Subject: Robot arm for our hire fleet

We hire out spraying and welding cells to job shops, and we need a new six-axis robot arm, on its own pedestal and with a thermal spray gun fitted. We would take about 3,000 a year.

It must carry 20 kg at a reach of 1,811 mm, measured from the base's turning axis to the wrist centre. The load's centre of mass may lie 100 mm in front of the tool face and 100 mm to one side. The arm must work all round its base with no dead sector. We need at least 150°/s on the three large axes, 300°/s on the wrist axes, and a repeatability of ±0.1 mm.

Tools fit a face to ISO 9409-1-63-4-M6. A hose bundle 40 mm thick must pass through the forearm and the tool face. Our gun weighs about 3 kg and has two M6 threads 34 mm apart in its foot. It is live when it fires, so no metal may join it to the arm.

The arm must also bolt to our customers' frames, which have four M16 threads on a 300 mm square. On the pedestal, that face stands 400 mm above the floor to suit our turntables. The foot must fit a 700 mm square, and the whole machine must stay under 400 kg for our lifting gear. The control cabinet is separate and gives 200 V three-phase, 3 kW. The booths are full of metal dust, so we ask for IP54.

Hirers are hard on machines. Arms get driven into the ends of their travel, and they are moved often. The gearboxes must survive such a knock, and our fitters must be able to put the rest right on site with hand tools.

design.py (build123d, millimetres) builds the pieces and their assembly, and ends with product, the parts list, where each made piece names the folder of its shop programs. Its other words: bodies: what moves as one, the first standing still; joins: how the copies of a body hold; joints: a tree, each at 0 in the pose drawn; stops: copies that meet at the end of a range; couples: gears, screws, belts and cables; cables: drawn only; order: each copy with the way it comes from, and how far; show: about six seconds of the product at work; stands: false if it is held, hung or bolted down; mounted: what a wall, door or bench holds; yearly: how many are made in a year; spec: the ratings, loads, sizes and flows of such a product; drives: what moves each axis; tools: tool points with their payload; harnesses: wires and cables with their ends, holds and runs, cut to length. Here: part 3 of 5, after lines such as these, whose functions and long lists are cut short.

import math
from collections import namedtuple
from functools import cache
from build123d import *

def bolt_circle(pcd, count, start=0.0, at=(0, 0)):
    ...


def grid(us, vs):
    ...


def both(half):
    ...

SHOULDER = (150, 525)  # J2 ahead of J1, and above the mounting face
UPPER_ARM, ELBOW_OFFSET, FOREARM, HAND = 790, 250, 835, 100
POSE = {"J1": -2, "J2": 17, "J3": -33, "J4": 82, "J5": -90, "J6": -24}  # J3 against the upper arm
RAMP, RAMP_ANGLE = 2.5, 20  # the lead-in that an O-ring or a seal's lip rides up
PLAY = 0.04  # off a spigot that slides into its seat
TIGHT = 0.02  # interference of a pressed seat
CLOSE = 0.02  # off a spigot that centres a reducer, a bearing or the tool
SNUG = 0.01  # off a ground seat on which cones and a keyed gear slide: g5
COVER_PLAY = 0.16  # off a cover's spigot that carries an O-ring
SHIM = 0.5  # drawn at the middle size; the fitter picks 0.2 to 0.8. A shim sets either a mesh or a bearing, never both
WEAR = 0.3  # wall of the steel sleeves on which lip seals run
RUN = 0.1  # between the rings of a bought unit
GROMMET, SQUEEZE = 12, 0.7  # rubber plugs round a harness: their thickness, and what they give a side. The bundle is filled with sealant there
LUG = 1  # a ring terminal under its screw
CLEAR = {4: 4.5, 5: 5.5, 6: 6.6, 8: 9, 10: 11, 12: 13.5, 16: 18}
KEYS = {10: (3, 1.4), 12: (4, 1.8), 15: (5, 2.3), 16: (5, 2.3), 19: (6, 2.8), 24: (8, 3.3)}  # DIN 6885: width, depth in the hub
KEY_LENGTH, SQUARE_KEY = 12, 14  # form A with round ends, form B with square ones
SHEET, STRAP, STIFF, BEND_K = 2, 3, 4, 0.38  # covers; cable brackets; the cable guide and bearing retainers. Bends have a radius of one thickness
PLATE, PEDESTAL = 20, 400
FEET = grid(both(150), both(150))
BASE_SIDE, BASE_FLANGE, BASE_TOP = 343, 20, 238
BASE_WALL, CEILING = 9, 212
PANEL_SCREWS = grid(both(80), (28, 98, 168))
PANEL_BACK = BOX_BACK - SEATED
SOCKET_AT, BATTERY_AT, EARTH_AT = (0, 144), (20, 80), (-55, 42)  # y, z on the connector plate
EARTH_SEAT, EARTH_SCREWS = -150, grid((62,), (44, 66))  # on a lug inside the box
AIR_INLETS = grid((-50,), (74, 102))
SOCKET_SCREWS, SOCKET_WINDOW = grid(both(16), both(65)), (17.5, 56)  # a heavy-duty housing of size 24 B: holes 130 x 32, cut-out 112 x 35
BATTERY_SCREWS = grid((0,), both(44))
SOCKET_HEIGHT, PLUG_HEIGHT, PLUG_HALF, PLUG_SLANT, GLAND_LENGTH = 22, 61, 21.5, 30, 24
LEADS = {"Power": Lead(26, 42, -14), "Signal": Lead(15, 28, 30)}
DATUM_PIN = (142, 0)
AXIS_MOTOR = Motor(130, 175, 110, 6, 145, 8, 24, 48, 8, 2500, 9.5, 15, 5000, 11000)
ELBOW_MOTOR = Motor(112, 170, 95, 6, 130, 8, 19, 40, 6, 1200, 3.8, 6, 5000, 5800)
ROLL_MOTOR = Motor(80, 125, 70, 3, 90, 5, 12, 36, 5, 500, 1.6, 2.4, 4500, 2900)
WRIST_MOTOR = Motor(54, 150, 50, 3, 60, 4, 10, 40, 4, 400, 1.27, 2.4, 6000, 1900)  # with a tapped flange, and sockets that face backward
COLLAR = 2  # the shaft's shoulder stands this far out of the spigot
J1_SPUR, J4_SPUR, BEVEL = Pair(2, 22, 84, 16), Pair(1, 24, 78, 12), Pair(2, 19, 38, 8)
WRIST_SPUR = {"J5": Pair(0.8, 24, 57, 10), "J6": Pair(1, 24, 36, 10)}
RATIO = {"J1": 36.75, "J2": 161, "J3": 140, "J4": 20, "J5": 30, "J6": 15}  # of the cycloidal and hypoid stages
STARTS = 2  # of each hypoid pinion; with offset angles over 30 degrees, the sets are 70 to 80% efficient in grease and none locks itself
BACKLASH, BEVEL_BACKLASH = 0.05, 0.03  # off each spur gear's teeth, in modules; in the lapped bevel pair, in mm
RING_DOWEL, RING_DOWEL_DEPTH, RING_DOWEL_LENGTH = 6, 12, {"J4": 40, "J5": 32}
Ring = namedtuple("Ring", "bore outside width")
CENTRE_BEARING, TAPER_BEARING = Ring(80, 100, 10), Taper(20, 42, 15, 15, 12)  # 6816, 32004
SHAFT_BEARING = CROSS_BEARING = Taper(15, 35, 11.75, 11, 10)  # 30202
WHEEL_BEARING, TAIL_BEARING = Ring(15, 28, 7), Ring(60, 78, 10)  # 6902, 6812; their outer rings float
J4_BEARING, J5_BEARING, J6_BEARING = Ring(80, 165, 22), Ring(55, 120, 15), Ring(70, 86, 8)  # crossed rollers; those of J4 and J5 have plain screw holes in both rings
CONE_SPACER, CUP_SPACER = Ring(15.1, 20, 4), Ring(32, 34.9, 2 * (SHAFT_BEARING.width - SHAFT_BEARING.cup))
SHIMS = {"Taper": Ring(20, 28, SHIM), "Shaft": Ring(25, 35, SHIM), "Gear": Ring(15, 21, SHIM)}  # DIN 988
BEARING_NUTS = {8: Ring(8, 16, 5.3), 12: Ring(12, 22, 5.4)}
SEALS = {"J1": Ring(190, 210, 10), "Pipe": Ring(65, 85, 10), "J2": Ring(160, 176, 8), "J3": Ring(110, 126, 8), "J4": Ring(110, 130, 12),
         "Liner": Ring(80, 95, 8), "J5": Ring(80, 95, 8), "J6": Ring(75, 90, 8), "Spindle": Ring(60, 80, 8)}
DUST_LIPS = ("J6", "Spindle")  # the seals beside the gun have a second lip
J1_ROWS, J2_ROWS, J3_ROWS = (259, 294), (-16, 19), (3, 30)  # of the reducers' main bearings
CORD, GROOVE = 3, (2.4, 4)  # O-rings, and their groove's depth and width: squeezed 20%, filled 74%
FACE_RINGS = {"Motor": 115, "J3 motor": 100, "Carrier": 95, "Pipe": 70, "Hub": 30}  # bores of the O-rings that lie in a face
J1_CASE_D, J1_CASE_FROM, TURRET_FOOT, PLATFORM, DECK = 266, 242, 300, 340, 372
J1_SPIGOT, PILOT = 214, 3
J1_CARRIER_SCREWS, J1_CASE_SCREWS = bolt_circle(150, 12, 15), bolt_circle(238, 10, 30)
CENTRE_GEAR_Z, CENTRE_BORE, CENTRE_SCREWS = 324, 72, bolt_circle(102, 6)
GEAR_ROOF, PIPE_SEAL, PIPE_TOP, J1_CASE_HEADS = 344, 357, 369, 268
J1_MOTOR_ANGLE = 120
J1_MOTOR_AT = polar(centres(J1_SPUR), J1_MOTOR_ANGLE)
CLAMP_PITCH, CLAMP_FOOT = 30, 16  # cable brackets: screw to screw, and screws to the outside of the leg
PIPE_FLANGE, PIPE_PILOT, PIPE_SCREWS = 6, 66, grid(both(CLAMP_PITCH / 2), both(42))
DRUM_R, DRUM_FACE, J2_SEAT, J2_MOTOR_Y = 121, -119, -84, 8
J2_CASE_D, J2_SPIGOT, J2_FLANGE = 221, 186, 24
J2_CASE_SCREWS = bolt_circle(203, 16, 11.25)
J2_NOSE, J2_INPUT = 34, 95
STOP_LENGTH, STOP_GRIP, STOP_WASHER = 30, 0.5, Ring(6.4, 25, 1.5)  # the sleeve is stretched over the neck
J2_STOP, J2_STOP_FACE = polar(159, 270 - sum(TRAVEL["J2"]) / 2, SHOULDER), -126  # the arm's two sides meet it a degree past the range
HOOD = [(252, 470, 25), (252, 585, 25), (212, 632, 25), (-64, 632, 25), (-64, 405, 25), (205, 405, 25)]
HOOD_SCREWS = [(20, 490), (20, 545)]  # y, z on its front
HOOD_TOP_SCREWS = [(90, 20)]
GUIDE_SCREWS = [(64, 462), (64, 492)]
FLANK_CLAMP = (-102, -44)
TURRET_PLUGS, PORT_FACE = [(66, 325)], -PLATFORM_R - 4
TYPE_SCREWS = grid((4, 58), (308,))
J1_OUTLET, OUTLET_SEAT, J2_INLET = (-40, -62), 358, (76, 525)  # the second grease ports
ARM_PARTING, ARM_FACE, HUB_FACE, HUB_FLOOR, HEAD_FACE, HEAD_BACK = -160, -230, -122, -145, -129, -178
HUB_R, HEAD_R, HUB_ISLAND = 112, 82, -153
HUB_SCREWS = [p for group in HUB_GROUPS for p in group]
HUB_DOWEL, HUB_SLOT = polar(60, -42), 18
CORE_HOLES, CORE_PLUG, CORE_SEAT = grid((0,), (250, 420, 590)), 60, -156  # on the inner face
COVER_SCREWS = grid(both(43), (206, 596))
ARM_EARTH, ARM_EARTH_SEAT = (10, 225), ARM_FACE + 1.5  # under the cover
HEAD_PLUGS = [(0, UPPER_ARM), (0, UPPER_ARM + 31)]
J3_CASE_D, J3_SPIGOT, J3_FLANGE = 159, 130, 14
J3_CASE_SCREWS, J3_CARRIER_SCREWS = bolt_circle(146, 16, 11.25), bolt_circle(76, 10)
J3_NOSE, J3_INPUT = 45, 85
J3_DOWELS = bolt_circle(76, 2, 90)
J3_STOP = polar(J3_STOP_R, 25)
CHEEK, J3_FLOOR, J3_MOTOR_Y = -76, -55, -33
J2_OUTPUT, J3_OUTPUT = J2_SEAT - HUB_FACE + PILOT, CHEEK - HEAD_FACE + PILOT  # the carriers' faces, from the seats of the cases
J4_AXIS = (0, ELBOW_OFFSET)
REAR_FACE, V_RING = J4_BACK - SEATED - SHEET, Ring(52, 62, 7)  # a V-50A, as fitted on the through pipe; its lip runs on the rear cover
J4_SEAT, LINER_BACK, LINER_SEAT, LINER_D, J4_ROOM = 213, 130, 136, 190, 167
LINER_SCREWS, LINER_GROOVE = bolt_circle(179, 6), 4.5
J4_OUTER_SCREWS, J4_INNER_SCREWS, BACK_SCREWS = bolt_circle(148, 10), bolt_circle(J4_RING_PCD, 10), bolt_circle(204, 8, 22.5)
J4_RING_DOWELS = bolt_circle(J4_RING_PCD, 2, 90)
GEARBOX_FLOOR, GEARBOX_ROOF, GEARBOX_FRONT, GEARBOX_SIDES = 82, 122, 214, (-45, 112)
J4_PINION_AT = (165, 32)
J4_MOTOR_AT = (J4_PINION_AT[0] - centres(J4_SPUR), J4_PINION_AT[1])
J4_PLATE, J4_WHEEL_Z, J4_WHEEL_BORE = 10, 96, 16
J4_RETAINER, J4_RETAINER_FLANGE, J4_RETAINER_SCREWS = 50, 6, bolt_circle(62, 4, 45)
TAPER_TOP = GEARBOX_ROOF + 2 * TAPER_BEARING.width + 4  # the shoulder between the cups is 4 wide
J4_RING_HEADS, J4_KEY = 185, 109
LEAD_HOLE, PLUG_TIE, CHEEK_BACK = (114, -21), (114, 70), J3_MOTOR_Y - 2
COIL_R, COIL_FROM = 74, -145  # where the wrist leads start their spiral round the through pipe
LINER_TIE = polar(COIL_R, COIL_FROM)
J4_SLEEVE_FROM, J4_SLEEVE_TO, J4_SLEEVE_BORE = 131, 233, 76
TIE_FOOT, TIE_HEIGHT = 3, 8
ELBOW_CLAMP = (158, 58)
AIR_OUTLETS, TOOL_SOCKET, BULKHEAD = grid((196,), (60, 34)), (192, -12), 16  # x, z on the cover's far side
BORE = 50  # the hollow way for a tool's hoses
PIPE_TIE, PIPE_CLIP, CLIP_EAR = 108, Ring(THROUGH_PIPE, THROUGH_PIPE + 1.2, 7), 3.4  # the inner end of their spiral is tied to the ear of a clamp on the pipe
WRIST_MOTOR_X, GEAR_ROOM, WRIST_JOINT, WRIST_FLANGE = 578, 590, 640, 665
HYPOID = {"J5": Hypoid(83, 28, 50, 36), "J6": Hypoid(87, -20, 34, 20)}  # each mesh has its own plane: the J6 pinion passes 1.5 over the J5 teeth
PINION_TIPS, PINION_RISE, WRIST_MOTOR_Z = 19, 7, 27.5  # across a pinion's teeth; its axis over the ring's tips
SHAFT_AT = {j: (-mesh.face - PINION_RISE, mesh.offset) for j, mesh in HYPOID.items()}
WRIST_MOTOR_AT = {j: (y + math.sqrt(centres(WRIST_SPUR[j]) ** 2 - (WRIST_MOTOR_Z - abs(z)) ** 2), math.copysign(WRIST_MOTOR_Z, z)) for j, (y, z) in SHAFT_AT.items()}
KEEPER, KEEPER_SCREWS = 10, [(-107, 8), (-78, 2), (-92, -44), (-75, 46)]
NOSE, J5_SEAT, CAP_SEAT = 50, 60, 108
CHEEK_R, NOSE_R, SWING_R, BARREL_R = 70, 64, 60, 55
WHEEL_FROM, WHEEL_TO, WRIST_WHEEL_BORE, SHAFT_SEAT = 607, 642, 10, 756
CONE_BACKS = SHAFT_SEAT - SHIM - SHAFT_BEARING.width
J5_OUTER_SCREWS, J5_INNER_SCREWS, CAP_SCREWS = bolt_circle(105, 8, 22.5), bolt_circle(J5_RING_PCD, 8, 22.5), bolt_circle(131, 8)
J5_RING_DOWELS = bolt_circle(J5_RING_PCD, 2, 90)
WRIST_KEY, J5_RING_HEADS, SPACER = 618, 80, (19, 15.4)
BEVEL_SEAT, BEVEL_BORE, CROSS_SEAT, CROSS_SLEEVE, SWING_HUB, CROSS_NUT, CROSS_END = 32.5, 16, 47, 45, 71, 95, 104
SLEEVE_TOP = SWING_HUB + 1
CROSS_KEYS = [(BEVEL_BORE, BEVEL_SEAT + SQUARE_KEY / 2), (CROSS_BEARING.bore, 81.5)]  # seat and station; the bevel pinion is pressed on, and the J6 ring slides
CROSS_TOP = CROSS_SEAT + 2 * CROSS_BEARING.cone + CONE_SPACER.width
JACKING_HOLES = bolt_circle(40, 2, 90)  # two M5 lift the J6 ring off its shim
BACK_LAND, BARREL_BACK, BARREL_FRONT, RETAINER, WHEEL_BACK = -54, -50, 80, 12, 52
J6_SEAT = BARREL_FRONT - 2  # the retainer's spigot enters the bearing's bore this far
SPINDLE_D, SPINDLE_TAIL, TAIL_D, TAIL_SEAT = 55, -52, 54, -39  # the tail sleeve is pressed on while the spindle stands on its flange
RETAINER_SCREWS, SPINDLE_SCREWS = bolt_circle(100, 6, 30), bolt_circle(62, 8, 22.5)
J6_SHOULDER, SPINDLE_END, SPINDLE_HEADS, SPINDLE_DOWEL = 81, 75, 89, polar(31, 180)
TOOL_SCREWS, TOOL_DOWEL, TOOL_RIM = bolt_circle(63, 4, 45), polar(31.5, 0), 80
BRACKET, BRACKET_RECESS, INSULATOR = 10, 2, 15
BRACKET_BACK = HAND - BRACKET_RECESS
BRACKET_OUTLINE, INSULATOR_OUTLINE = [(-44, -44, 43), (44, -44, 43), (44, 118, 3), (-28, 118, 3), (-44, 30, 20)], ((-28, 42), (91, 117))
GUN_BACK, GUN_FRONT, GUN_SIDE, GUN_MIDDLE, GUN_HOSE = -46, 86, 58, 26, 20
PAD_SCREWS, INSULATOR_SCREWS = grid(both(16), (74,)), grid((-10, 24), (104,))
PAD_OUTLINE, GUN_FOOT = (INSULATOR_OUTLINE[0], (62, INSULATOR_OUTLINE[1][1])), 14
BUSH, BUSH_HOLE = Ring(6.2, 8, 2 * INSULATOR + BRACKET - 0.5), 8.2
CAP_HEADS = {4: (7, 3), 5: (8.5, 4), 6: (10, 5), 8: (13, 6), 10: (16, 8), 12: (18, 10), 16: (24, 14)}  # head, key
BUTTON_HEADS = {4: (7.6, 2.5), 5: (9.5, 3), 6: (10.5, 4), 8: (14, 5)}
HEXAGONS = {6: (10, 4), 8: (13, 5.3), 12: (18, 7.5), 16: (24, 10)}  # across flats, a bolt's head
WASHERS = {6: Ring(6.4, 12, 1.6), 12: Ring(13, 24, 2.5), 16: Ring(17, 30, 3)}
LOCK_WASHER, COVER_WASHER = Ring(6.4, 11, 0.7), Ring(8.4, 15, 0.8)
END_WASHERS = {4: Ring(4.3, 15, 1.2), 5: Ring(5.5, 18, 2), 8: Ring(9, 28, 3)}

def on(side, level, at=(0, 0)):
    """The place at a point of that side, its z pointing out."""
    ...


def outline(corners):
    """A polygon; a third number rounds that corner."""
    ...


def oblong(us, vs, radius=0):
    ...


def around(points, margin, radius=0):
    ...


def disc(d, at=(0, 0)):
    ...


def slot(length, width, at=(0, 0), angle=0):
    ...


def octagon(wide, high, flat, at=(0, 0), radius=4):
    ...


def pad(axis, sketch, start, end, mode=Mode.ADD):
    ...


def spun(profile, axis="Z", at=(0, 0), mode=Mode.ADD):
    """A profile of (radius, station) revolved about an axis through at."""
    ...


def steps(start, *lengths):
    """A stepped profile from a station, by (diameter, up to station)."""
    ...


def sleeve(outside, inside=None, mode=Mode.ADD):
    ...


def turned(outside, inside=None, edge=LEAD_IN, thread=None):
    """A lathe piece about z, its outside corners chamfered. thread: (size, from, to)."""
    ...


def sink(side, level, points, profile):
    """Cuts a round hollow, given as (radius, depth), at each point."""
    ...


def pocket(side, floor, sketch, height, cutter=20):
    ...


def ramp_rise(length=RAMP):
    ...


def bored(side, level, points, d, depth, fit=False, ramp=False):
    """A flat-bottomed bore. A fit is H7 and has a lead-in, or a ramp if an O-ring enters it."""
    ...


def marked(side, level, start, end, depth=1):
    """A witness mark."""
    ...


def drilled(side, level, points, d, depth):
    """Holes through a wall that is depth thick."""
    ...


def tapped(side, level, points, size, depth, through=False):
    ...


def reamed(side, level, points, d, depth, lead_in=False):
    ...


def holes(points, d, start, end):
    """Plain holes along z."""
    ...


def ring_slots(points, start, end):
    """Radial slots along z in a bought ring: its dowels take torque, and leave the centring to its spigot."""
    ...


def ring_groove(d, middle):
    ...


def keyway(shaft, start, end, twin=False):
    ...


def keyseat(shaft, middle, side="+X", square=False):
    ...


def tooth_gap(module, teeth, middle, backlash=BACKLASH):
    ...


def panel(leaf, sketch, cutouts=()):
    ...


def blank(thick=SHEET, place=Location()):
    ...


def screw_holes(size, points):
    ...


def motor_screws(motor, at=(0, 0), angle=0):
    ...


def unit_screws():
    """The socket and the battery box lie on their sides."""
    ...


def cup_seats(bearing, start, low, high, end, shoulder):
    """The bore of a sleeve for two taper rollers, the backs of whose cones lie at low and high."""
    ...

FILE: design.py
def make_j4_retainer():
    back, span = -J4_RETAINER_FLANGE, TAPER_TOP - GEARBOX_ROOF
    with BuildPart() as retainer:
        turned(steps(back, (74, 0), (J4_RETAINER - CLOSE, span - 2)), cup_seats(TAPER_BEARING, back, 0, span, span - 2, 36))
        drilled("-Z", back, J4_RETAINER_SCREWS, CLEAR[5], -back)
    return retainer.part


def make_cross_sleeve():
    with BuildPart() as part:
        turned(steps(CROSS_SEAT, (CROSS_SLEEVE - CLOSE, SLEEVE_TOP)), cup_seats(CROSS_BEARING, CROSS_SEAT, CROSS_SEAT, CROSS_TOP, SLEEVE_TOP, 30), edge=0.3)
    return part.part


def make_j4_sleeve():
    """Centres bearing and ring gear on the forearm, and leads the through pipe and the wrist's leads through the grease room."""
    d = J4_BEARING.bore - CLOSE
    with BuildPart() as part:
        turned([(d / 2 - ramp_rise(), J4_SLEEVE_FROM), *steps(J4_SLEEVE_FROM + RAMP, (d, J4_SLEEVE_TO))], steps(J4_SLEEVE_FROM, (J4_SLEEVE_BORE, J4_SLEEVE_TO)), edge=0.4)
    return part.part


def make_j4_liner():
    """Closes the J4 grease room."""
    back, length, seal = LINER_BACK - LINER_SEAT, 2 * LINER_GROOVE, SEALS["Liner"]
    with BuildPart() as liner:
        turned(steps(back, (LINER_D, 0), (J4_ROOM - COVER_PLAY, length)), steps(back, (seal.bore + 4, length - seal.width), (seal.outside, length)), edge=1)
        ring_groove(J4_ROOM, LINER_GROOVE)
        drilled("-Z", back, LINER_SCREWS, CLEAR[5], -back)
        tapped("-Z", back, [LINER_TIE], 5, 9)
    return liner.part


def ring_shim(bearing, outside, screws, dowels):
    """Behind a hypoid ring: its thickness sets the backlash."""
    with BuildPart() as shim:
        panel(blank(SHIM), disc(outside), [disc(bearing.bore + 0.5)] + screw_holes(5, screws) + [disc(RING_DOWEL + 0.3, p) for p in dowels])
    return shim.part


def make_j4_ring_shim():
    return ring_shim(J4_BEARING, 118, J4_INNER_SCREWS, J4_RING_DOWELS)


def make_j5_ring_shim():
    return ring_shim(J5_BEARING, 84, J5_INNER_SCREWS, J5_RING_DOWELS)


def make_shaft_spacer():
    length = CONE_BACKS - SHAFT_BEARING.cone - WHEEL_TO - WHEEL_BEARING.width
    with BuildPart() as spacer:
        turned(steps(0, (SPACER[0], length)), steps(0, (SPACER[1], length)), edge=0)
    return spacer.part


def spacer_ring(ring):
    with BuildPart() as spacer:
        turned(steps(0, (ring.outside, ring.width)), steps(0, (ring.bore, ring.width)), edge=0.2)
    return spacer.part


def make_cup_spacer():
    return spacer_ring(CUP_SPACER)


def make_cone_spacer():
    return spacer_ring(CONE_SPACER)


def make_clamp_tube():
    """Holds a pinion's cups on their seat, and carries the bearing at its wheel."""
    length = CONE_BACKS - SHAFT_BEARING.width - WRIST_JOINT - SHIM
    with BuildPart() as tube:
        turned(steps(0, (SHAFT_BEARING.outside - PLAY, length)), steps(0, (WHEEL_BEARING.outside, length)))
    return tube.part


def keeper_outline():
    return outline([(-69, 52, 5), (-113, 52, 24), (-113, -28, 10), (-94, -50, 5), (-85, -50, 5), (-69, -28, 8)])


def make_bearing_keeper():
    with BuildPart() as keeper:
        pad("Z", keeper_outline(), 0, KEEPER)
        drilled("+Z", KEEPER, KEEPER_SCREWS, CLEAR[5], KEEPER)
        drilled("+Z", KEEPER, list(SHAFT_AT.values()), 25, KEEPER)
    return keeper.part


def make_cross_shaft():
    """The cones and the J6 ring slide on by hand, and the nut clamps them."""
    seats = (21, BEVEL_SEAT), (BEVEL_BORE, CROSS_SEAT - 1), (CROSS_BEARING.bore - SNUG, CROSS_NUT - 3.5), (10.4, CROSS_NUT), (12, CROSS_END)
    with BuildPart() as shaft:
        turned(steps(BEVEL_SEAT - 4, *seats), edge=0.3, thread=(12, CROSS_NUT, CROSS_END))
        for side, (d, middle) in grid(("+X", "-X"), CROSS_KEYS):
            keyseat(d, middle, side, square=True)
    return shaft.part


def make_j6_spindle():
    seats = (TAIL_D + TIGHT, TAIL_SEAT + TAIL_BEARING.width), (SPINDLE_D, WHEEL_BACK + SHIM), (75, J6_SEAT - J6_BEARING.width), (J6_BEARING.bore, SPINDLE_END)
    with BuildPart() as spindle:
        turned(steps(SPINDLE_TAIL, *seats), steps(SPINDLE_TAIL, (BORE, SPINDLE_END)))
        drilled("+Z", SPINDLE_END, SPINDLE_SCREWS, CLEAR[4], SPINDLE_END - WHEEL_BACK)
        reamed("+Z", SPINDLE_END, [SPINDLE_DOWEL], 4, SPINDLE_END - WHEEL_BACK + 1)
    return spindle.part


def make_tail_sleeve():
    """Hardened and ground: the track of the rear seal, and the seat of the tail bearing."""
    end = TAIL_SEAT + TAIL_BEARING.width
    with BuildPart() as part:
        turned(steps(SPINDLE_TAIL, (SEALS["Spindle"].bore, TAIL_SEAT - 2), (64, TAIL_SEAT), (TAIL_BEARING.bore + TIGHT, end)), steps(SPINDLE_TAIL, (TAIL_D, end)), edge=0.3)
    return part.part


def make_bevel_shim():
    """Behind the bevel wheel: its thickness sets the backlash."""
    with BuildPart() as shim:
        panel(blank(SHIM), disc(73), [disc(SPINDLE_D + 0.3)] + screw_holes(4, [*SPINDLE_SCREWS, SPINDLE_DOWEL]))
    return shim.part


def make_cross_shim():
    """Its thickness lets the J5 ring gear nip the cross sleeve."""
    with BuildPart() as shim:
        panel(blank(SHIM), disc(J5_BEARING.bore - 0.3), [disc(CROSS_BEARING.outside + 1)])
    return shim.part


def make_j6_shim():
    """Under the J6 bearing: its thickness lets the retainer nip the outer ring."""
    with BuildPart() as shim:
        panel(blank(SHIM), disc(J6_BEARING.outside - 0.3), [disc(J6_SHOULDER - 1)])
    return shim.part

def make_j6_retainer():
    seal, nose = SEALS["J6"], J6_SEAT - BARREL_FRONT
    with BuildPart() as retainer:
        turned(steps(nose, (J6_BEARING.outside - PLAY, 0), (2 * BARREL_R, RETAINER)), steps(nose, (J6_SHOULDER, RETAINER - seal.width), (seal.outside, RETAINER)))
        pocket("-Z", RETAINER + 0.5, oblong((-NOSE - 14, -NOSE + 1), both(36), 7), RETAINER + 0.5, cutter=12)
        marked("+Z", RETAINER, (BARREL_R - 7, 0), (BARREL_R, 0))
        drilled("+Z", RETAINER, RETAINER_SCREWS, CLEAR[4], RETAINER)
    return retainer.part


def make_tool_flange():
    start = SPINDLE_END + 0.2  # short of the spindle, so that the screws clamp the bearing
    with BuildPart() as flange:
        turned(steps(start, (J6_BEARING.bore - PLAY, J6_SEAT), (SEALS["J6"].bore, HAND - 7), (TOOL_RIM - CLOSE, HAND)), steps(start, (BORE, HAND)))
        bored("+Z", HAND, SPINDLE_SCREWS, 8, HAND - SPINDLE_HEADS)
        drilled("+Z", SPINDLE_HEADS, SPINDLE_SCREWS, CLEAR[4], SPINDLE_HEADS - SPINDLE_END)
        marked("+Z", HAND, (TOOL_RIM / 2 - 1, 0), (TOOL_RIM / 2, 0), 5)
        tapped("+Z", HAND, TOOL_SCREWS, 6, 10)
        reamed("+Z", HAND, [TOOL_DOWEL], 6, 7)
        reamed("+Z", HAND, [SPINDLE_DOWEL], 4, HAND - SPINDLE_END + 1)
    return flange.part


# ================================================================ gun bracket
def make_gun_bracket():
    with BuildPart() as bracket:
        pad("Z", outline(BRACKET_OUTLINE), 0, BRACKET)
        bored("-Z", 0, [(0, 0)], TOOL_RIM, BRACKET_RECESS, fit=True)
        bored("-Z", BRACKET_RECESS, [(0, 0)], BORE - 2, BRACKET - BRACKET_RECESS + 0.5)
        drilled("-Z", 0, TOOL_SCREWS, CLEAR[6], BRACKET)
        drilled("-Z", 0, PAD_SCREWS, CLEAR[5], BRACKET)
        reamed("-Z", 0, [TOOL_DOWEL], 6, BRACKET + 0.5)
        drilled("-Z", 0, INSULATOR_SCREWS, BUSH_HOLE, BRACKET)
    return bracket.part


def make_insulator():
    with BuildPart() as block:
        pad("Z", oblong(*INSULATOR_OUTLINE), 0, INSULATOR)
        drilled("+Z", INSULATOR, INSULATOR_SCREWS, BUSH_HOLE, INSULATOR)
    return block.part


def make_insulating_pad():
    with BuildPart() as block:
        pad("Z", oblong(*PAD_OUTLINE), 0, INSULATOR)
        drilled("-Z", 0, INSULATOR_SCREWS, BUSH_HOLE, INSULATOR)
        tapped("-Z", 0, PAD_SCREWS, 5, INSULATOR, through=True)
    return block.part


def make_insulating_bush():
    return washer(BUSH)


# ================================================================ bought units
# Motors stand on their flange, the shaft toward +z and the sockets toward +x or, on the wrist motors, -z.
def stations(motor):
    """Where the stator, the brake and the encoder end."""
    return [round(-share * motor.length) for share in (0.56, 0.82, 1)]


def sockets(motor):
    """The mouths of the power and the encoder socket."""
    stator, brake, encoder = stations(motor)
    if motor is WRIST_MOTOR:
        return (motor.side / 2 + 3, 0, brake), (0, 0, encoder - 5)
    return (motor.side / 2 + 8, 0, (stator + brake) / 2), (motor.side * 0.38 + 8, 0, (brake + encoder) / 2)


def motor_flange(motor):
    return round(motor.side / 9) + 3


def frame_section(motor):
    return octagon(motor.side / 2, motor.side / 2, motor.side * 0.17, radius=2)


def socket_box(motor, mouth, half):
    if motor is WRIST_MOTOR:
        pad("Z", around([mouth[:2]], 8, 2), mouth[2], mouth[2] + 11)
    else:
        pad("X", around([mouth[1:]], half, 2), mouth[0] - 11, mouth[0])


@cache
def motor_stator(motor):
    flange, end = motor_flange(motor), stations(motor)[0]
    with BuildPart() as stator:
        pad("Z", around([(0, 0)], motor.side / 2, motor.side / 14), -flange, 0)
        pad("Z", frame_section(motor), end, -flange)
        pad("Z", disc(motor.spigot - PLAY), 0, motor.pilot)
        sleeve(steps(end, (motor.side * 0.5 + 1, -flange), (motor.shaft + 6 + RUN, motor.pilot)), mode=Mode.SUBTRACT)
        holes(motor_screws(motor), motor.screw if motor is WRIST_MOTOR else CLEAR[motor.screw], -flange, 0)
    return stator.part


@cache
def motor_brake(motor):
    start, end, _ = stations(motor)
    with BuildPart() as brake:
        pad("Z", frame_section(motor), end, start)
        socket_box(motor, sockets(motor)[0], 10 if motor.side < 100 else 16)
        holes([(0, 0)], motor.shaft + RUN, end, start)
    return brake.part


@cache
def motor_encoder(motor):
    _, start, end = stations(motor)
    with BuildPart() as encoder:
        spun([(0, end), (motor.side * 0.38, end, 5), (motor.side * 0.38, start), (motor.shaft / 2 + RUN, start), (motor.shaft / 2 + RUN, start - 11), (0, start - 11)])
        socket_box(motor, sockets(motor)[1], 8)
    return encoder.part


@cache
def motor_rotor(motor):
    stator, brake, _ = stations(motor)
    shoulder, (width, depth) = motor.pilot + COLLAR, KEYS[motor.shaft]
    with BuildPart() as rotor:
        sleeve(steps(brake - 10, (motor.shaft, stator + 1), (motor.side * 0.5, -motor_flange(motor) - 1), (motor.shaft + 6, shoulder), (motor.shaft - 0.02, motor.reach)))
        pad("X", slot(motor.reach - shoulder - 6, width - 0.02, (0, (motor.reach + shoulder) / 2), 90), motor.shaft / 3, motor.shaft / 2 + depth - 0.2)
        holes([(0, 0)], motor.end_screw, motor.reach - 2.5 * motor.end_screw, motor.reach)
    return rotor.part


def main_bearings(bore, rows, mode=Mode.ADD):
    """The two rows of a reducer's angular contact pair, as ridges on the carrier that run in the case"""
    more = RUN * (mode is Mode.SUBTRACT)
    for z in rows:
        sleeve(steps(z - 3 - more, (bore + 8 + more, z + 3 + more)), steps(z - 3 - more, (bore - 2, z + 3 + more)), mode)


def make_j1_reducer_case():
    seal = SEALS["J1"]
    with BuildPart() as case:
        sleeve(steps(J1_CASE_FROM, (J1_CASE_D, TURRET_FOOT), (J1_SPIGOT - CLOSE, TURRET_FOOT + 9.5)),
               steps(J1_CASE_FROM, (seal.outside, J1_CASE_FROM + seal.width), (seal.bore + RUN, TURRET_FOOT + 9.5)))
        main_bearings(seal.bore, J1_ROWS, Mode.SUBTRACT)
        ring_groove(J1_SPIGOT, TURRET_FOOT + 5)
        holes(J1_CASE_SCREWS, CLEAR[12], J1_CASE_FROM, TURRET_FOOT)
        holes(J1_CASE_SCREWS, 20, J1_CASE_FROM, J1_CASE_HEADS)
    return case.part


def make_j1_reducer_carrier():
    foot, top = BASE_TOP - PILOT, TURRET_FOOT + 9
    with BuildPart() as carrier:
        sleeve(steps(foot, (SEALS["J1"].bore - CLOSE, BASE_TOP + 1), (SEALS["J1"].bore, top)), steps(foot, (68, 280), (84 + RUN, top)))
        main_bearings(SEALS["J1"].bore, J1_ROWS)
        holes(J1_CARRIER_SCREWS, 12, foot, foot + 25)
    return carrier.part


def make_j1_reducer_input():
    with BuildPart() as sun:
        sleeve(steps(281, (84, CENTRE_GEAR_Z - 13), (116, CENTRE_GEAR_Z), (CENTRE_BORE - PLAY, CENTRE_GEAR_Z + 5)), steps(281, (68, CENTRE_GEAR_Z + 5)))
        holes(CENTRE_SCREWS, 6, CENTRE_GEAR_Z - 13, CENTRE_GEAR_Z)
    return sun.part


# The J2 and J3 reducers stand on the seat of their case's flange, the output toward +z.
def reducer_case(spigot_d, spigot_length, flange_d, flange, nose_d, nose, seal, rows, screws, size):
    with BuildPart() as case:
        sleeve(steps(-spigot_length, (spigot_d - CLOSE, 0), (flange_d, flange), (nose_d, nose)), steps(-spigot_length, (seal.bore + RUN, nose - seal.width), (seal.outside, nose)))
        main_bearings(seal.bore, rows, Mode.SUBTRACT)
        ring_groove(spigot_d, -5)
        holes(screws, CLEAR[size], 0, flange)
    return case.part


def make_j2_reducer_case():
    return reducer_case(J2_SPIGOT, 24, J2_CASE_D, J2_FLANGE, 184, J2_NOSE, SEALS["J2"], J2_ROWS, J2_CASE_SCREWS, 10)


def make_j3_reducer_case():
    return reducer_case(J3_SPIGOT, 10, J3_CASE_D, J3_FLANGE, 133, J3_NOSE, SEALS["J3"], J3_ROWS, J3_CASE_SCREWS, 6)


def make_j2_reducer_carrier():
    with BuildPart() as carrier:
        sleeve(steps(-38, (SEALS["J2"].bore, J2_NOSE), (SEALS["J2"].bore - CLOSE, J2_OUTPUT)), steps(-38, (42, 18), (12, J2_OUTPUT)))
        main_bearings(SEALS["J2"].bore, J2_ROWS)
        holes(HUB_SCREWS, 10, J2_OUTPUT - 23, J2_OUTPUT)
        holes([HUB_DOWEL], 10, J2_OUTPUT - 15, J2_OUTPUT)
    return carrier.part


def make_j3_reducer_carrier():
    with BuildPart() as carrier:
        sleeve(steps(-9, (SEALS["J3"].bore, J3_NOSE), (SEALS["J3"].bore - CLOSE, J3_OUTPUT)), steps(-9, (34, J3_OUTPUT)))
        main_bearings(SEALS["J3"].bore, J3_ROWS)
        holes(J3_CARRIER_SCREWS, 8, J3_OUTPUT - 20, J3_OUTPUT)
        holes(J3_DOWELS, 8, J3_OUTPUT - 14, J3_OUTPUT)
    return carrier.part


def input_gear(motor, hub, sun, end):
    start, (width, depth) = motor.pilot + COLLAR, KEYS[motor.shaft]
    with BuildPart() as gear:
        sleeve(steps(start, (hub, motor.reach + 14), (sun, end)), steps(start, (motor.shaft, motor.reach + 1), (CLEAR[motor.end_screw], end)))
        pad("Z", oblong((0, motor.shaft / 2 + depth), both(width / 2)), start, motor.reach + 1, Mode.SUBTRACT)
    return gear.part


def make_j2_input_gear():
    return input_gear(AXIS_MOTOR, 40, 22, J2_INPUT)


def make_j3_input_gear():
    return input_gear(ELBOW_MOTOR, 32, 18, J3_INPUT)


def race(ring, crossed=False):
    """The diameter at which a bearing's two rings meet."""
    return round(ring.bore + (0.46 if crossed else 0.32) * (ring.outside - ring.bore), 1)


def rolling_row(ring, crossed, mode=Mode.ADD):
    """The balls or rollers, as a ridge on the inner ring that runs in the outer"""
    more, d, half = RUN * (mode is Mode.SUBTRACT), race(ring, crossed), ring.width / 2
    sleeve(steps(half - 2 - more, (d + 4 + more, half + 2 + more)), steps(half - 2 - more, (d - 1, half + 2 + more)), mode)


@cache
def inner_ring(ring, crossed=False, screws=(), size=0, dowels=()):
    with BuildPart() as part:
        sleeve(steps(0, (race(ring, crossed), ring.width)), steps(0, (ring.bore, ring.width)))
        rolling_row(ring, crossed)
        if screws:
            holes(screws, CLEAR[size], 0, ring.width)
        ring_slots(dowels, 0, ring.width)
    return part.part


@cache
def outer_ring(ring, crossed=False, screws=(), size=0):
    with BuildPart() as part:
        sleeve(steps(0, (ring.outside, ring.width)), steps(0, (race(ring, crossed) + RUN, ring.width)))
        rolling_row(ring, crossed, Mode.SUBTRACT)
        if screws:
            holes(screws, CLEAR[size], 0, ring.width)
            holes(screws, CAP_HEADS[size][0] + 1, ring.width - size, ring.width)
    return part.part


def raceway(bearing, z):
    return bearing.outside / 2 - 1.5 - (z - bearing.width + bearing.cup) / 4


@cache
def cone(bearing):
    """A taper roller bearing stands on the back of its cone. Rollers and cage are one with the cone"""
    bore, mouth, nose = bearing.bore / 2, bearing.width - bearing.cup, bearing.cone - 1
    with BuildPart() as part:
        spun([(bore, 0), (bore + 4, 0), *[(raceway(bearing, z) - RUN / 4, z) for z in (mouth, nose)], (bore + 2.5, nose), (bore + 2.5, bearing.cone), (bore, bearing.cone)])
    return part.part


@cache
def cup(bearing):
    mouth = bearing.width - bearing.cup
    with BuildPart() as part:
        sleeve(steps(mouth, (bearing.outside, bearing.width)), [(raceway(bearing, z), z) for z in (mouth, bearing.width)])
    return part.part


def lip_seal(name, over=0.0):
    inner, outer, width = SEALS[name].bore / 2 + over, SEALS[name].outside / 2, SEALS[name].width
    back = [(inner, width), (inner, width - 0.6), (inner + 1, width - 1.6)] if name in DUST_LIPS else [(inner + 1, width)]
    with BuildPart() as seal:
        spun([(outer, 0), (outer, width), *back, (inner + 1, width / 2), (inner, 2), (inner, 1), (inner + 2.4, 1), (inner + 2.4, width - 2), (outer - 2, width - 2), (outer - 2, 0)])
    return seal.part


def make_v_ring():
    """Stretched over its shaft. It stands on its lip, which presses 0.3 into the face that it seals."""
    inner, outer, width = V_RING.bore / 2 - SQUEEZE, V_RING.outside / 2, V_RING.width
    with BuildPart() as ring:
        spun([(inner, 1.5), (outer - 0.4, -0.3), (outer, 0.5), (inner + 1.5, 2.4), (outer, 2.4), (outer - 1, width), (inner, width)])
    return ring.part


def wear_sleeve(name):
    return washer(Ring(SEALS[name].bore - 0.08, SEALS[name].bore + 2 * WEAR, SEALS[name].width + 1))


def o_ring_bore(spigot_d):
    return round(spigot_d - 2 * GROOVE[0], 1)


@cache
def o_ring(bore):
    with BuildPart() as ring:
        Torus((bore + CORD) / 2, CORD / 2)
    return ring.part


def make_core_plug():
    r = CORE_PLUG / 2 - 0.08
    with BuildPart() as plug:
        spun([(0, 0), (r, 0, 1), (r, 6), (r - 1.5, 6), (r - 1.5, 1.5), (0, 1.5)])
    return plug.part


def hypoid_gaps(inner, outer, face, into, teeth, offset):
    """The slanting gaps of a hypoid ring"""
    near, far = (math.sqrt(r * r - offset * offset) for r in (inner - 1.5, outer + 2))
    half = near * math.pi / teeth / 2
    gap = pad("X", outline([(offset - 1.3 * half, face), (offset + 1.3 * half, face), (offset + half / 2, face + into), (offset - half / 2, face + into)]), near, far, Mode.PRIVATE)
    add([Rot(0, 0, 360 * k / teeth) * gap for k in range(teeth)], mode=Mode.SUBTRACT)


def make_j4_hypoid_ring():
    back, face = J4_SEAT - J4_BEARING.width - SHIM, J4_PINION_AT[0] + 10
    with BuildPart() as ring:
        sleeve(steps(face, (140, back - 1), (118, back)), steps(face, (108, J4_RING_HEADS), (J4_BEARING.bore, back)))
        hypoid_gaps(54, 70, face, 3, STARTS * RATIO["J4"], J4_PINION_AT[1])
        holes(J4_INNER_SCREWS, CLEAR[5], face, back)
        ring_slots(J4_RING_DOWELS, J4_RING_HEADS, back)
    return ring.part


def make_j5_hypoid_ring():
    nose, back, mesh = SLEEVE_TOP + SHIM, J5_SEAT + J5_BEARING.width + SHIM, HYPOID["J5"]
    with BuildPart() as ring:
        sleeve(steps(nose, (J5_BEARING.bore - PLAY, back), (84, back + 0.5), (114, mesh.face)),
               steps(nose, (34, J5_RING_HEADS), (88, mesh.face)))
        hypoid_gaps(44, 57, mesh.face, -2.5, STARTS * RATIO["J5"], mesh.offset)
        sink("+Z", J5_RING_HEADS, J5_INNER_SCREWS, [(5.6, 0), (2.75, 2.85), (2.75, 5.1), (0, 5.1)])
        ring_slots(J5_RING_DOWELS, back, J5_RING_HEADS)
    return ring.part


def make_j6_hypoid_ring():
    nose, mesh = CROSS_TOP + SHIM, HYPOID["J6"]
    with BuildPart() as ring:
        sleeve(steps(nose, (21, nose + 1), (27, J5_RING_HEADS + 1), (78, mesh.face), (27, CROSS_NUT)), steps(nose, (CROSS_BEARING.bore, CROSS_NUT)))
        hypoid_gaps(28, 39, mesh.face, -2.5, STARTS * RATIO["J6"], mesh.offset)
        keyway(CROSS_BEARING.bore, nose, CROSS_NUT, twin=True)
        holes(JACKING_HOLES, 5, J5_RING_HEADS + 1, mesh.face)
    return ring.part


# In its mesh a hypoid pinion is drawn as the cone of its root, without its spiral teeth
def make_j4_hypoid_pinion():
    collar = TAPER_TOP + SHIM
    with BuildPart() as pinion:
        sleeve([*steps(J4_WHEEL_Z - 11, (12, J4_WHEEL_Z + 0.5), (J4_WHEEL_BORE - 0.02, GEARBOX_ROOF + 0.5), (TAPER_BEARING.bore, collar), (26, collar + 6), (19, 185)), (9.7, 186), (8, 208)])
        keyseat(J4_WHEEL_BORE, J4_KEY)
    return pinion.part


def wrist_hypoid_pinion(mesh):
    """Its shank is as thick as its teeth."""
    collar, heel, toe = CONE_BACKS + SHAFT_BEARING.cone, FOREARM - mesh.heel, FOREARM - mesh.toe
    with BuildPart() as pinion:
        sleeve([*steps(WHEEL_FROM - 7, (8, WHEEL_FROM + 0.5), (WRIST_WHEEL_BORE - 0.02, WHEEL_TO + 0.5), (SHAFT_BEARING.bore, collar), (PINION_TIPS, heel - 5), (12.6, heel - 1)), (6.7, heel), (6, toe)])
        keyseat(WRIST_WHEEL_BORE, WRIST_KEY)
    return pinion.part


def bevel_gear(teeth, mate, hub):
    """A straight bevel gear, the apex of its cone at the origin. hub: the profile from the heel round to the toe."""
    pitch, module = math.atan2(teeth, mate), BEVEL.module
    length, virtual = module * teeth / 2 / math.sin(pitch), teeth / math.cos(pitch)
    toe = 1 - BEVEL.width / length
    along, up = Vector(math.sin(pitch), 0, math.cos(pitch)), Vector(math.cos(pitch), 0, -math.sin(pitch))
    rim = [(along * length + up * high * module) * share for share, high in ((toe, -1.6), (toe, 0.9), (1, 0.9), (1, -1.6))]
    with BuildPart() as gear:
        spun([(p.X, p.Z) for p in rim] + hub)
        ends = [Plane((along * length - up * module * virtual / 2) * share, up, along) * tooth_gap(module * share, virtual, 0, BEVEL_BACKLASH / 2 / module)
                for share in (toe - 0.03, 1.03)]
        gap = loft(ends, ruled=True, mode=Mode.PRIVATE)
        add([Rot(0, 0, 360 * k / teeth) * gap for k in range(teeth)], mode=Mode.SUBTRACT)
    return gear.part


def make_bevel_pinion():
    bore, back = (BEVEL_BORE - TIGHT) / 2, CROSS_SEAT - SHIM
    with BuildPart() as pinion:
        add(bevel_gear(BEVEL.pinion, BEVEL.wheel, [(13.5, 41), (13.5, back), (bore, back), (bore, BEVEL_SEAT), (12, BEVEL_SEAT)]))
        keyway(BEVEL_BORE, BEVEL_SEAT, back, twin=True)
    return pinion.part


def make_bevel_wheel():
    bore = SPINDLE_D / 2 + 0.02
    with BuildPart() as wheel:
        add(bevel_gear(BEVEL.wheel, BEVEL.pinion, [(36.5, WHEEL_BACK), (bore, WHEEL_BACK), (bore, 17.8)]))
        holes([*SPINDLE_SCREWS, SPINDLE_DOWEL], 4, WHEEL_BACK - 10, WHEEL_BACK)
    return wheel.part


# The socket, its plug and the battery box stand on the connector plate, z outward.
def make_base_socket():
    with BuildPart() as socket:
        pad("Z", around(SOCKET_SCREWS, 5.5, 4), 0, 7)
        pad("Z", oblong(*map(both, SOCKET_WINDOW), 4), 7, SOCKET_HEIGHT)
        pad("Z", oblong(*[both(half - 0.5) for half in SOCKET_WINDOW], 4), -14, 0)
        holes(SOCKET_SCREWS, 4, 0, 7)
    return socket.part


def gland_place(lead):
    """On the hood's end, which slants toward the floor."""
    return Pos(0, lead.at, PLUG_HEIGHT - PLUG_HALF * math.tan(math.radians(PLUG_SLANT))) * Rot(0, PLUG_SLANT, 0)


def gland(lead):
    with BuildPart() as part:
        pad("Z", Rot(0, 0, 30) * hexagon(lead.gland), -1, 8)
        spun([(0, 8), (lead.gland / 2 - 2, 8), (lead.gland / 2 - 2, GLAND_LENGTH, 4), (0, GLAND_LENGTH)])
    return part.part


def make_controller_plug():
    foot, low = 7 - SOCKET_HEIGHT, PLUG_HEIGHT - 2 * PLUG_HALF * math.tan(math.radians(PLUG_SLANT))
    with BuildPart() as plug:
        pad("Y", outline([(-PLUG_HALF, foot), (PLUG_HALF, foot), (PLUG_HALF, low), (-PLUG_HALF, PLUG_HEIGHT)]), *both(60))
        fillet(plug.edges().filter_by(Axis.Z), 5)
        pad("Z", oblong(*[both(half + RUN) for half in SOCKET_WINDOW], 4), -SOCKET_HEIGHT, 0, Mode.SUBTRACT)
        add([gland_place(lead) * gland(lead) for lead in LEADS.values()])
    return plug.part


def make_battery_box():
    with BuildPart() as box:
        pad("Z", oblong(both(38), both(50), 5), 0, 7)
        pad("Z", oblong(both(36), both(36), 8), 7, 26)
        pad("Z", around([(0, 0)], 12, 2), -12, 0)
        holes(BATTERY_SCREWS, 4, 0, 7)
    return box.part


def bulkhead(size, bore):
    """An air union or a socket that a nut holds in a sheet."""
    with BuildPart() as part:
        sleeve(steps(-BULKHEAD, (size, 0), (size + 2, 18)))
        pad("Z", hexagon(HEXAGONS[size][0]), 0, 5)
        holes([(0, 0)], bore, 6, 18)
        holes([(0, 0)], 4, -BULKHEAD, 6)
    return part.part


def make_tie_mount():
    with BuildPart() as mount:
        pad("Z", oblong(both(8), (-7, 20), 3), 0, TIE_FOOT)
        pad("Z", oblong(both(8), (7, 20), 2), TIE_FOOT, TIE_HEIGHT)
        pad("X", oblong((10, 17), (TIE_FOOT, TIE_FOOT + 2.5)), -9, 9, Mode.SUBTRACT)
        holes([(0, 0)], CLEAR[5], 0, TIE_FOOT)
    return mount.part


def make_pipe_clip():
    """An ear clamp, closed. A cable tie passes under its ear."""
    band, top = (PIPE_CLIP.outside - PIPE_CLIP.bore) / 2, PIPE_CLIP.bore / 2 + CLIP_EAR
    with BuildPart() as clip:
        pad("Z", oblong((0, top), both(5), 1.4), 0, PIPE_CLIP.width)
        pad("Z", oblong((0, top - band), both(5 - band), 0.8), 0, PIPE_CLIP.width, Mode.SUBTRACT)
        pad("Z", disc(PIPE_CLIP.outside), 0, PIPE_CLIP.width)
        holes([(0, 0)], PIPE_CLIP.bore, 0, PIPE_CLIP.width)
    return clip.part


# The gun's heights are from the bracket's far face.
def make_gun_body():
    with BuildPart() as gun:
        pad("Y", oblong((GUN_SIDE, 122), (0, 2 * GUN_MIDDLE), 6), GUN_BACK, GUN_FRONT)
    return gun.part


def make_gun_foot():
    corners = [(-24, 92, 3), (32, 92, 6), (32, GUN_FRONT - 30, 3), (GUN_SIDE, GUN_FRONT - 30), (GUN_SIDE, 116, 8), (-24, 116, 3)]
    with BuildPart() as foot:
        pad("Z", outline(corners), INSULATOR, INSULATOR + GUN_FOOT)
        holes(INSULATOR_SCREWS, 6, INSULATOR, INSULATOR + GUN_FOOT)
    return foot.part


def make_gun_head():
    with BuildPart() as head:
        pad("Y", oblong((60, 150), (6, 2 * GUN_MIDDLE - 6), 8), GUN_FRONT, GUN_FRONT + 22)
        spun([(0, GUN_HOSE), *steps(GUN_HOSE, (18, 38), (24, 54), (15, 68), (21, GUN_FRONT)), (0, GUN_FRONT)], "Y", (137, GUN_MIDDLE))
    return head.part


def make_gun_nozzle():
    start = GUN_FRONT + 22
    with BuildPart() as nozzle:
        spun([(4, start), *steps(start, (36, start + 20), (24, start + 34)), (7, start + 60), (4, start + 60)], "Y", (92, GUN_MIDDLE))
        for a, b in ((62, 82), (102, 126)):  # powder ports
            pad("X", disc(10, (start + 27, GUN_MIDDLE)), a, b)
    return nozzle.part


# ================================================================ standard parts
@cache
def screw(standard, size, length):
    head, key = {"ISO4762": CAP_HEADS, "ISO7380": BUTTON_HEADS, "ISO10642": {5: (11.2, 3)}, "ISO4017": HEXAGONS}[standard][size]
    shank = [(0, -length), (size / 2 - 0.4, -length), (size / 2, 0.4 - length)]
    top = {"ISO4762": size, "ISO7380": 0.55 * size}.get(standard, 0)
    with BuildPart() as part:
        if standard == "ISO4017":
            spun([*shank, (size / 2, 0), (0, 0)])
            pad("Z", hexagon(head), 0, key)
        else:
            spun(shank + {"ISO4762": [(size / 2, 0), (head / 2, 0), (head / 2, 0.9 * top), (head * 0.44, top)],
                          "ISO7380": [(size / 2, 0), (head / 2, 0), (head / 2, 0.15 * top), (head * 0.45, 0.4 * top), (key * 0.62, top)],
                          "ISO10642": [(size / 2, (size - head) / 2), (head / 2, 0)]}[standard] + [(0, top)])
            pad("Z", hexagon(key), top - 0.55 * (top or key), top, Mode.SUBTRACT)
    return part.part


def hexagon(across):
    return outline(bolt_circle(across / math.cos(math.pi / 6), 6))


@cache
def nut(size, height):
    with BuildPart() as part:
        pad("Z", hexagon(HEXAGONS[size][0]), 0, height)
        holes([(0, 0)], size, 0, height)
    return part.part


@cache
def bearing_nut(size):
    ring = BEARING_NUTS[size]
    with BuildPart() as part:
        add(washer(ring))
        for angle in range(0, 360, 90):
            pad("Z", Rot(0, 0, angle) * oblong((ring.outside / 2 - 1.5, ring.outside), both(1.5)), 0, ring.width, Mode.SUBTRACT)
    return part.part


def shim_ring(name):
    bore, outside, width = SHIMS[name]
    return washer(Ring(bore + RUN, outside - RUN, width))


@cache
def washer(ring):
    with BuildPart() as part:
        sleeve(steps(0, (ring.outside, ring.width)), steps(0, (ring.bore, ring.width)))
    return part.part


@cache
def dowel(d, length):
    with BuildPart() as part:
        turned(steps(0, (d, length)), edge=0.3)
    return part.part


@cache
def key(shaft, square=False):
    """A parallel key, lying on the floor of its seat at x = 0."""
    width = KEYS[shaft][0]
    with BuildPart() as part:
        pad("X", oblong(both(width / 2), both(SQUARE_KEY / 2)) if square else slot(KEY_LENGTH, width, angle=90), 0, width)
    return part.part


# ================================================================ places
BASE = Pos(0, 0, PEDESTAL)
TURRET = BASE * Rot(0, 0, POSE["J1"])
ARM = TURRET * Pos(SHOULDER[0], 0, SHOULDER[1]) * Rot(0, POSE["J2"], 0)
ELBOW = ARM * Pos(0, 0, UPPER_ARM) * Rot(0, -POSE["J3"], 0)
ROLL = ELBOW * Pos(0, 0, ELBOW_OFFSET) * Rot(POSE["J4"], 0, 0)
SWING = ROLL * Pos(FOREARM, 0, 0) * Rot(0, -POSE["J5"], 0)
FLANGE = SWING * Rot(POSE["J6"], 0, 0) * on("+X", 0)


def up(place, z, at=(0, 0)):
    return place * Pos(*at, z)


def down(place, z, at=(0, 0)):
    return place * Pos(*at, z) * Rot(180, 0, 0)


def each(frame, side, level, points):
    return [frame * on(side, level, p) for p in points]


def face_ring(name, place):
    """An O-ring on the floor of its groove; place is on the grooved face."""
    return up(place, CORD / 2 - GROOVE[0]) * o_ring(FACE_RINGS[name])


def meshed(place, mate, teeth=0):
    """Turns a gear so that a tooth points at its mate, or a gap if its teeth are given."""
    to = (place.inverse() * mate).position
    return place * Rot(0, 0, math.degrees(math.atan2(to.Y, to.X)) + (180 / teeth if teeth else 0))


PANEL = BASE * on("+X", PANEL_BACK - SHEET)
SOCKET, BATTERY = (BASE * on("-X", PANEL_BACK - SHEET, at) * Rot(0, 0, 90) for at in (SOCKET_AT, BATTERY_AT))
J2_CASE, J2_CARRIER = TURRET * on("-Y", J2_SEAT, SHOULDER), ARM * on("-Y", J2_SEAT)
J3_CASE, J3_CARRIER = ARM * on("+Y", HEAD_FACE, (0, UPPER_ARM)), ELBOW * on("+Y", HEAD_FACE)
J4_FIXED, J4_TURNING = ELBOW * on("+X", 0, J4_AXIS), ROLL * on("+X", 0)
J5_FIXED, J5_TURNING = ROLL * on("-Y", 0, (FOREARM, 0)), SWING * on("-Y", 0)
J6_FIXED = SWING * on("+X", 0)
CROSS = J5_TURNING * Rot(0, 0, 180 - POSE["J6"] * BEVEL.wheel / BEVEL.pinion)
GUN = up(FLANGE, BRACKET_BACK + BRACKET)
WRIST_AXES = ("J5", "J6")
MOTOR = {"J1": AXIS_MOTOR, "J2": AXIS_MOTOR, "J3": ELBOW_MOTOR, "J4": ROLL_MOTOR, "J5": WRIST_MOTOR, "J6": WRIST_MOTOR}

STATOR = {"J1": TURRET * on("-Z", DECK, J1_MOTOR_AT) * Rot(0, 0, 90 - J1_MOTOR_ANGLE),
          "J2": TURRET * on("-Y", J2_MOTOR_Y, SHOULDER) * Rot(0, 0, -90),
          "J3": ELBOW * on("-Y", J3_MOTOR_Y),
          "J4": ELBOW * on("+Z", GEARBOX_FLOOR - J4_PLATE, J4_MOTOR_AT),
          **{j: ROLL * on("+X", WRIST_MOTOR_X, at) for j, at in WRIST_MOTOR_AT.items()}}
SHAFT = {"J1": meshed(TURRET, STATOR["J1"], J1_SPUR.wheel),
         "J4": meshed(ELBOW * on("+Z", 0, J4_PINION_AT), STATOR["J4"], J4_SPUR.wheel),
         **{j: meshed(ROLL * on("+X", 0, at), STATOR[j], WRIST_SPUR[j].wheel) for j, at in SHAFT_AT.items()}}
ROTOR = {j: meshed(place, SHAFT[j]) if j in SHAFT else place for j, place in STATOR.items()}
PINION = {j: up(ROTOR[j], MOTOR[j].pilot + COLLAR) for j in SHAFT}
END_WASHER = {j: up(ROTOR[j], MOTOR[j].reach + 0.5) for j in SHAFT}
BASE_BRACKET = BASE * on("-Z", CEILING - PIPE_FLANGE, (0, PIPE_SCREWS[1][1])) * Rot(0, 0, 180)
FLANK_BRACKET = TURRET * on("+Z", DECK, FLANK_CLAMP) * Rot(0, 0, 180)
ELBOW_BRACKET = ELBOW * on("-Y", CHEEK, ELBOW_CLAMP) * Rot(0, 0, -90)
TIE_MOUNTS = [J4_FIXED * on("-Z", LINER_BACK, LINER_TIE) * Rot(0, 0, 10 - COIL_FROM), ELBOW * on("+Y", CHEEK_BACK, PLUG_TIE)]
COVER_SIDE = GEARBOX_SIDES[1] + SHEET
UNIONS = each(BASE, "-X", PANEL_BACK - SHEET, AIR_INLETS) + each(ELBOW, "+Y", COVER_SIDE, AIR_OUTLETS)
TOOL_OUTLET = ELBOW * on("+Y", COVER_SIDE, TOOL_SOCKET)
STOP = {"J2": TURRET * on("-Y", J2_STOP_FACE, J2_STOP), "J3": ELBOW * on("-Y", CHEEK, J3_STOP)}
TAPERS = [up(SHAFT["J4"], GEARBOX_ROOF), down(SHAFT["J4"], TAPER_TOP)]
CROSS_TAPERS = [up(CROSS, CROSS_SEAT), down(CROSS, CROSS_TOP)]
SHAFT_TAPERS = [place for j in WRIST_AXES for place in (up(SHAFT[j], CONE_BACKS), down(SHAFT[j], CONE_BACKS))]
EARTH_LUG = down(PANEL, -LOCK_WASHER.width - 5.2, EARTH_AT)
BOND_LUG = up(PANEL, SHEET + 5.2, EARTH_AT)
BASE_LUGS, ARM_LUG = each(BASE, "-X", EARTH_SEAT, EARTH_SCREWS), ARM * on("-Y", ARM_EARTH_SEAT, ARM_EARTH)
CAP, BUTTON, SUNK, BOLT = "ISO4762", "ISO7380", "ISO10642", "ISO4017"


def end_screw(j):
    size = MOTOR[j].end_screw
    return BUTTON, size, {4: 10, 5: 12, 8: 20}[size], f"{j} rotor", [up(END_WASHER[j], END_WASHERS[size].width)]


# Cap screws are class 12.9. Screws go in with medium threadlocker, those of the ABS hood with a nylon patch, earth screws dry on bare metal.
# Plugs, and screws whose hole opens into a grease room, go in with thread sealant.
SCREWS = {  # standard, size, length, body, the places of the heads
    "Base screw": (CAP, 16, 50, "base", each(BASE, "+Z", BASE_FLANGE + WASHERS[16].width, FEET)),
    "Datum screw": (CAP, 8, 12, "base", each(BASE, "+Z", BASE_TOP, [DATUM_PIN])),
    "Panel screw": (CAP, 5, 12, "base", each(BASE, "-X", PANEL_BACK - SHEET, PANEL_SCREWS)),
    "Socket screw": (CAP, 4, 8, "base", each(BASE, "+X", PANEL_BACK, unit_screws())),
    "Earth bolt": (BOLT, 6, 25, "base", [up(BOND_LUG, LUG)]),
    "Base earth screw": (CAP, 6, 10, "base", [up(place, LUG) for place in BASE_LUGS]),
    "Pipe screw": (CAP, 6, 16, "base", [BASE * on("-Z", CEILING - PIPE_FLANGE - STRAP * (p[1] > 0), p) for p in PIPE_SCREWS]),
    "J1 carrier screw": (CAP, 12, 45, "base", each(BASE, "-Z", CEILING, J1_CARRIER_SCREWS)),
    "J1 case screw": (CAP, 12, 50, "turret", each(TURRET, "-Z", J1_CASE_HEADS, J1_CASE_SCREWS)),
    "Centre gear screw": (CAP, 6, 20, "J1 shaft", each(SHAFT["J1"], "+Z", CENTRE_GEAR_Z + J1_SPUR.width - 7, CENTRE_SCREWS)),
    **{f"{j} end screw": end_screw(j) for j in SHAFT},
    "J2 end screw": (CAP, 8, 60, "J2 rotor", [up(ROTOR["J2"], J2_INPUT)]),
    "J3 end screw": (CAP, 6, 55, "J3 rotor", [up(ROTOR["J3"], J3_INPUT)]),
    **{f"{j} motor screw": (CAP, MOTOR[j].screw, length, body, each(STATOR[j], "-Z", -motor_flange(MOTOR[j]), motor_screws(MOTOR[j])))
       for j, length, body in (("J1", 30, "turret"), ("J2", 30, "turret"), ("J3", 30, "elbow"), ("J4", 20, "elbow"))},
    **{f"{j} motor screw": (CAP, WRIST_MOTOR.screw, 20, "forearm", each(STATOR[j], "+Z", GEAR_ROOM - WRIST_MOTOR_X, motor_screws(WRIST_MOTOR))) for j in WRIST_AXES},
    "J2 case screw": (CAP, 10, 40, "turret", each(J2_CASE, "+Z", J2_FLANGE, J2_CASE_SCREWS)),
    "J1 grease plug": (CAP, 8, 10, "turret", each(TURRET, "-Y", PORT_FACE, TURRET_PLUGS) + each(TURRET, "+Z", OUTLET_SEAT, [J1_OUTLET])),
    "J2 grease plug": (CAP, 8, 10, "turret", each(TURRET, "+Y", J2_MOTOR_Y, [J2_INLET])),
    "Type plate screw": (BUTTON, 4, 8, "turret", each(TURRET, "-Y", PORT_FACE - SHEET, TYPE_SCREWS)),
    "J2 stop screw": (CAP, 6, 90, "turret", [up(STOP["J2"], STOP_LENGTH + STOP_WASHER.width)]),
    "Guide screw": (CAP, 6, 12, "turret", each(TURRET, "+Y", J2_MOTOR_Y + STIFF, GUIDE_SCREWS)),
    "Flank screw": (CAP, 6, 12, "turret", each(FLANK_BRACKET, "+Z", STRAP, grid(both(CLAMP_PITCH / 2), (0,)))),
    "Hood screw": (BUTTON, 5, 12, "turret", each(TURRET, "+X", HOOD[0][0] - 0.15, HOOD_SCREWS) + each(TURRET, "+Z", HOOD[2][1] - 0.15, HOOD_TOP_SCREWS)),
    "Hub screw": (CAP, 10, 40, "upper arm", each(ARM, "-Y", HUB_FLOOR, HUB_SCREWS)),
    "Arm grease plug": (CAP, 8, 10, "upper arm", each(ARM, "-Y", HUB_ISLAND, [(0, 0)]) + each(ARM, "-Y", HEAD_BACK, HEAD_PLUGS)),
    "Arm cover screw": (CAP, 8, 16, "upper arm", each(ARM, "-Y", ARM_FACE - STRAP - COVER_WASHER.width, COVER_SCREWS)),
    "Arm earth screw": (BUTTON, 5, 10, "upper arm", [up(ARM_LUG, LUG)]),
    "J3 case screw": (CAP, 6, 25, "upper arm", each(J3_CASE, "+Z", J3_FLANGE, J3_CASE_SCREWS)),
    "J3 carrier screw": (CAP, 8, 40, "elbow", each(ELBOW, "+Y", J3_FLOOR + STIFF, J3_CARRIER_SCREWS)),
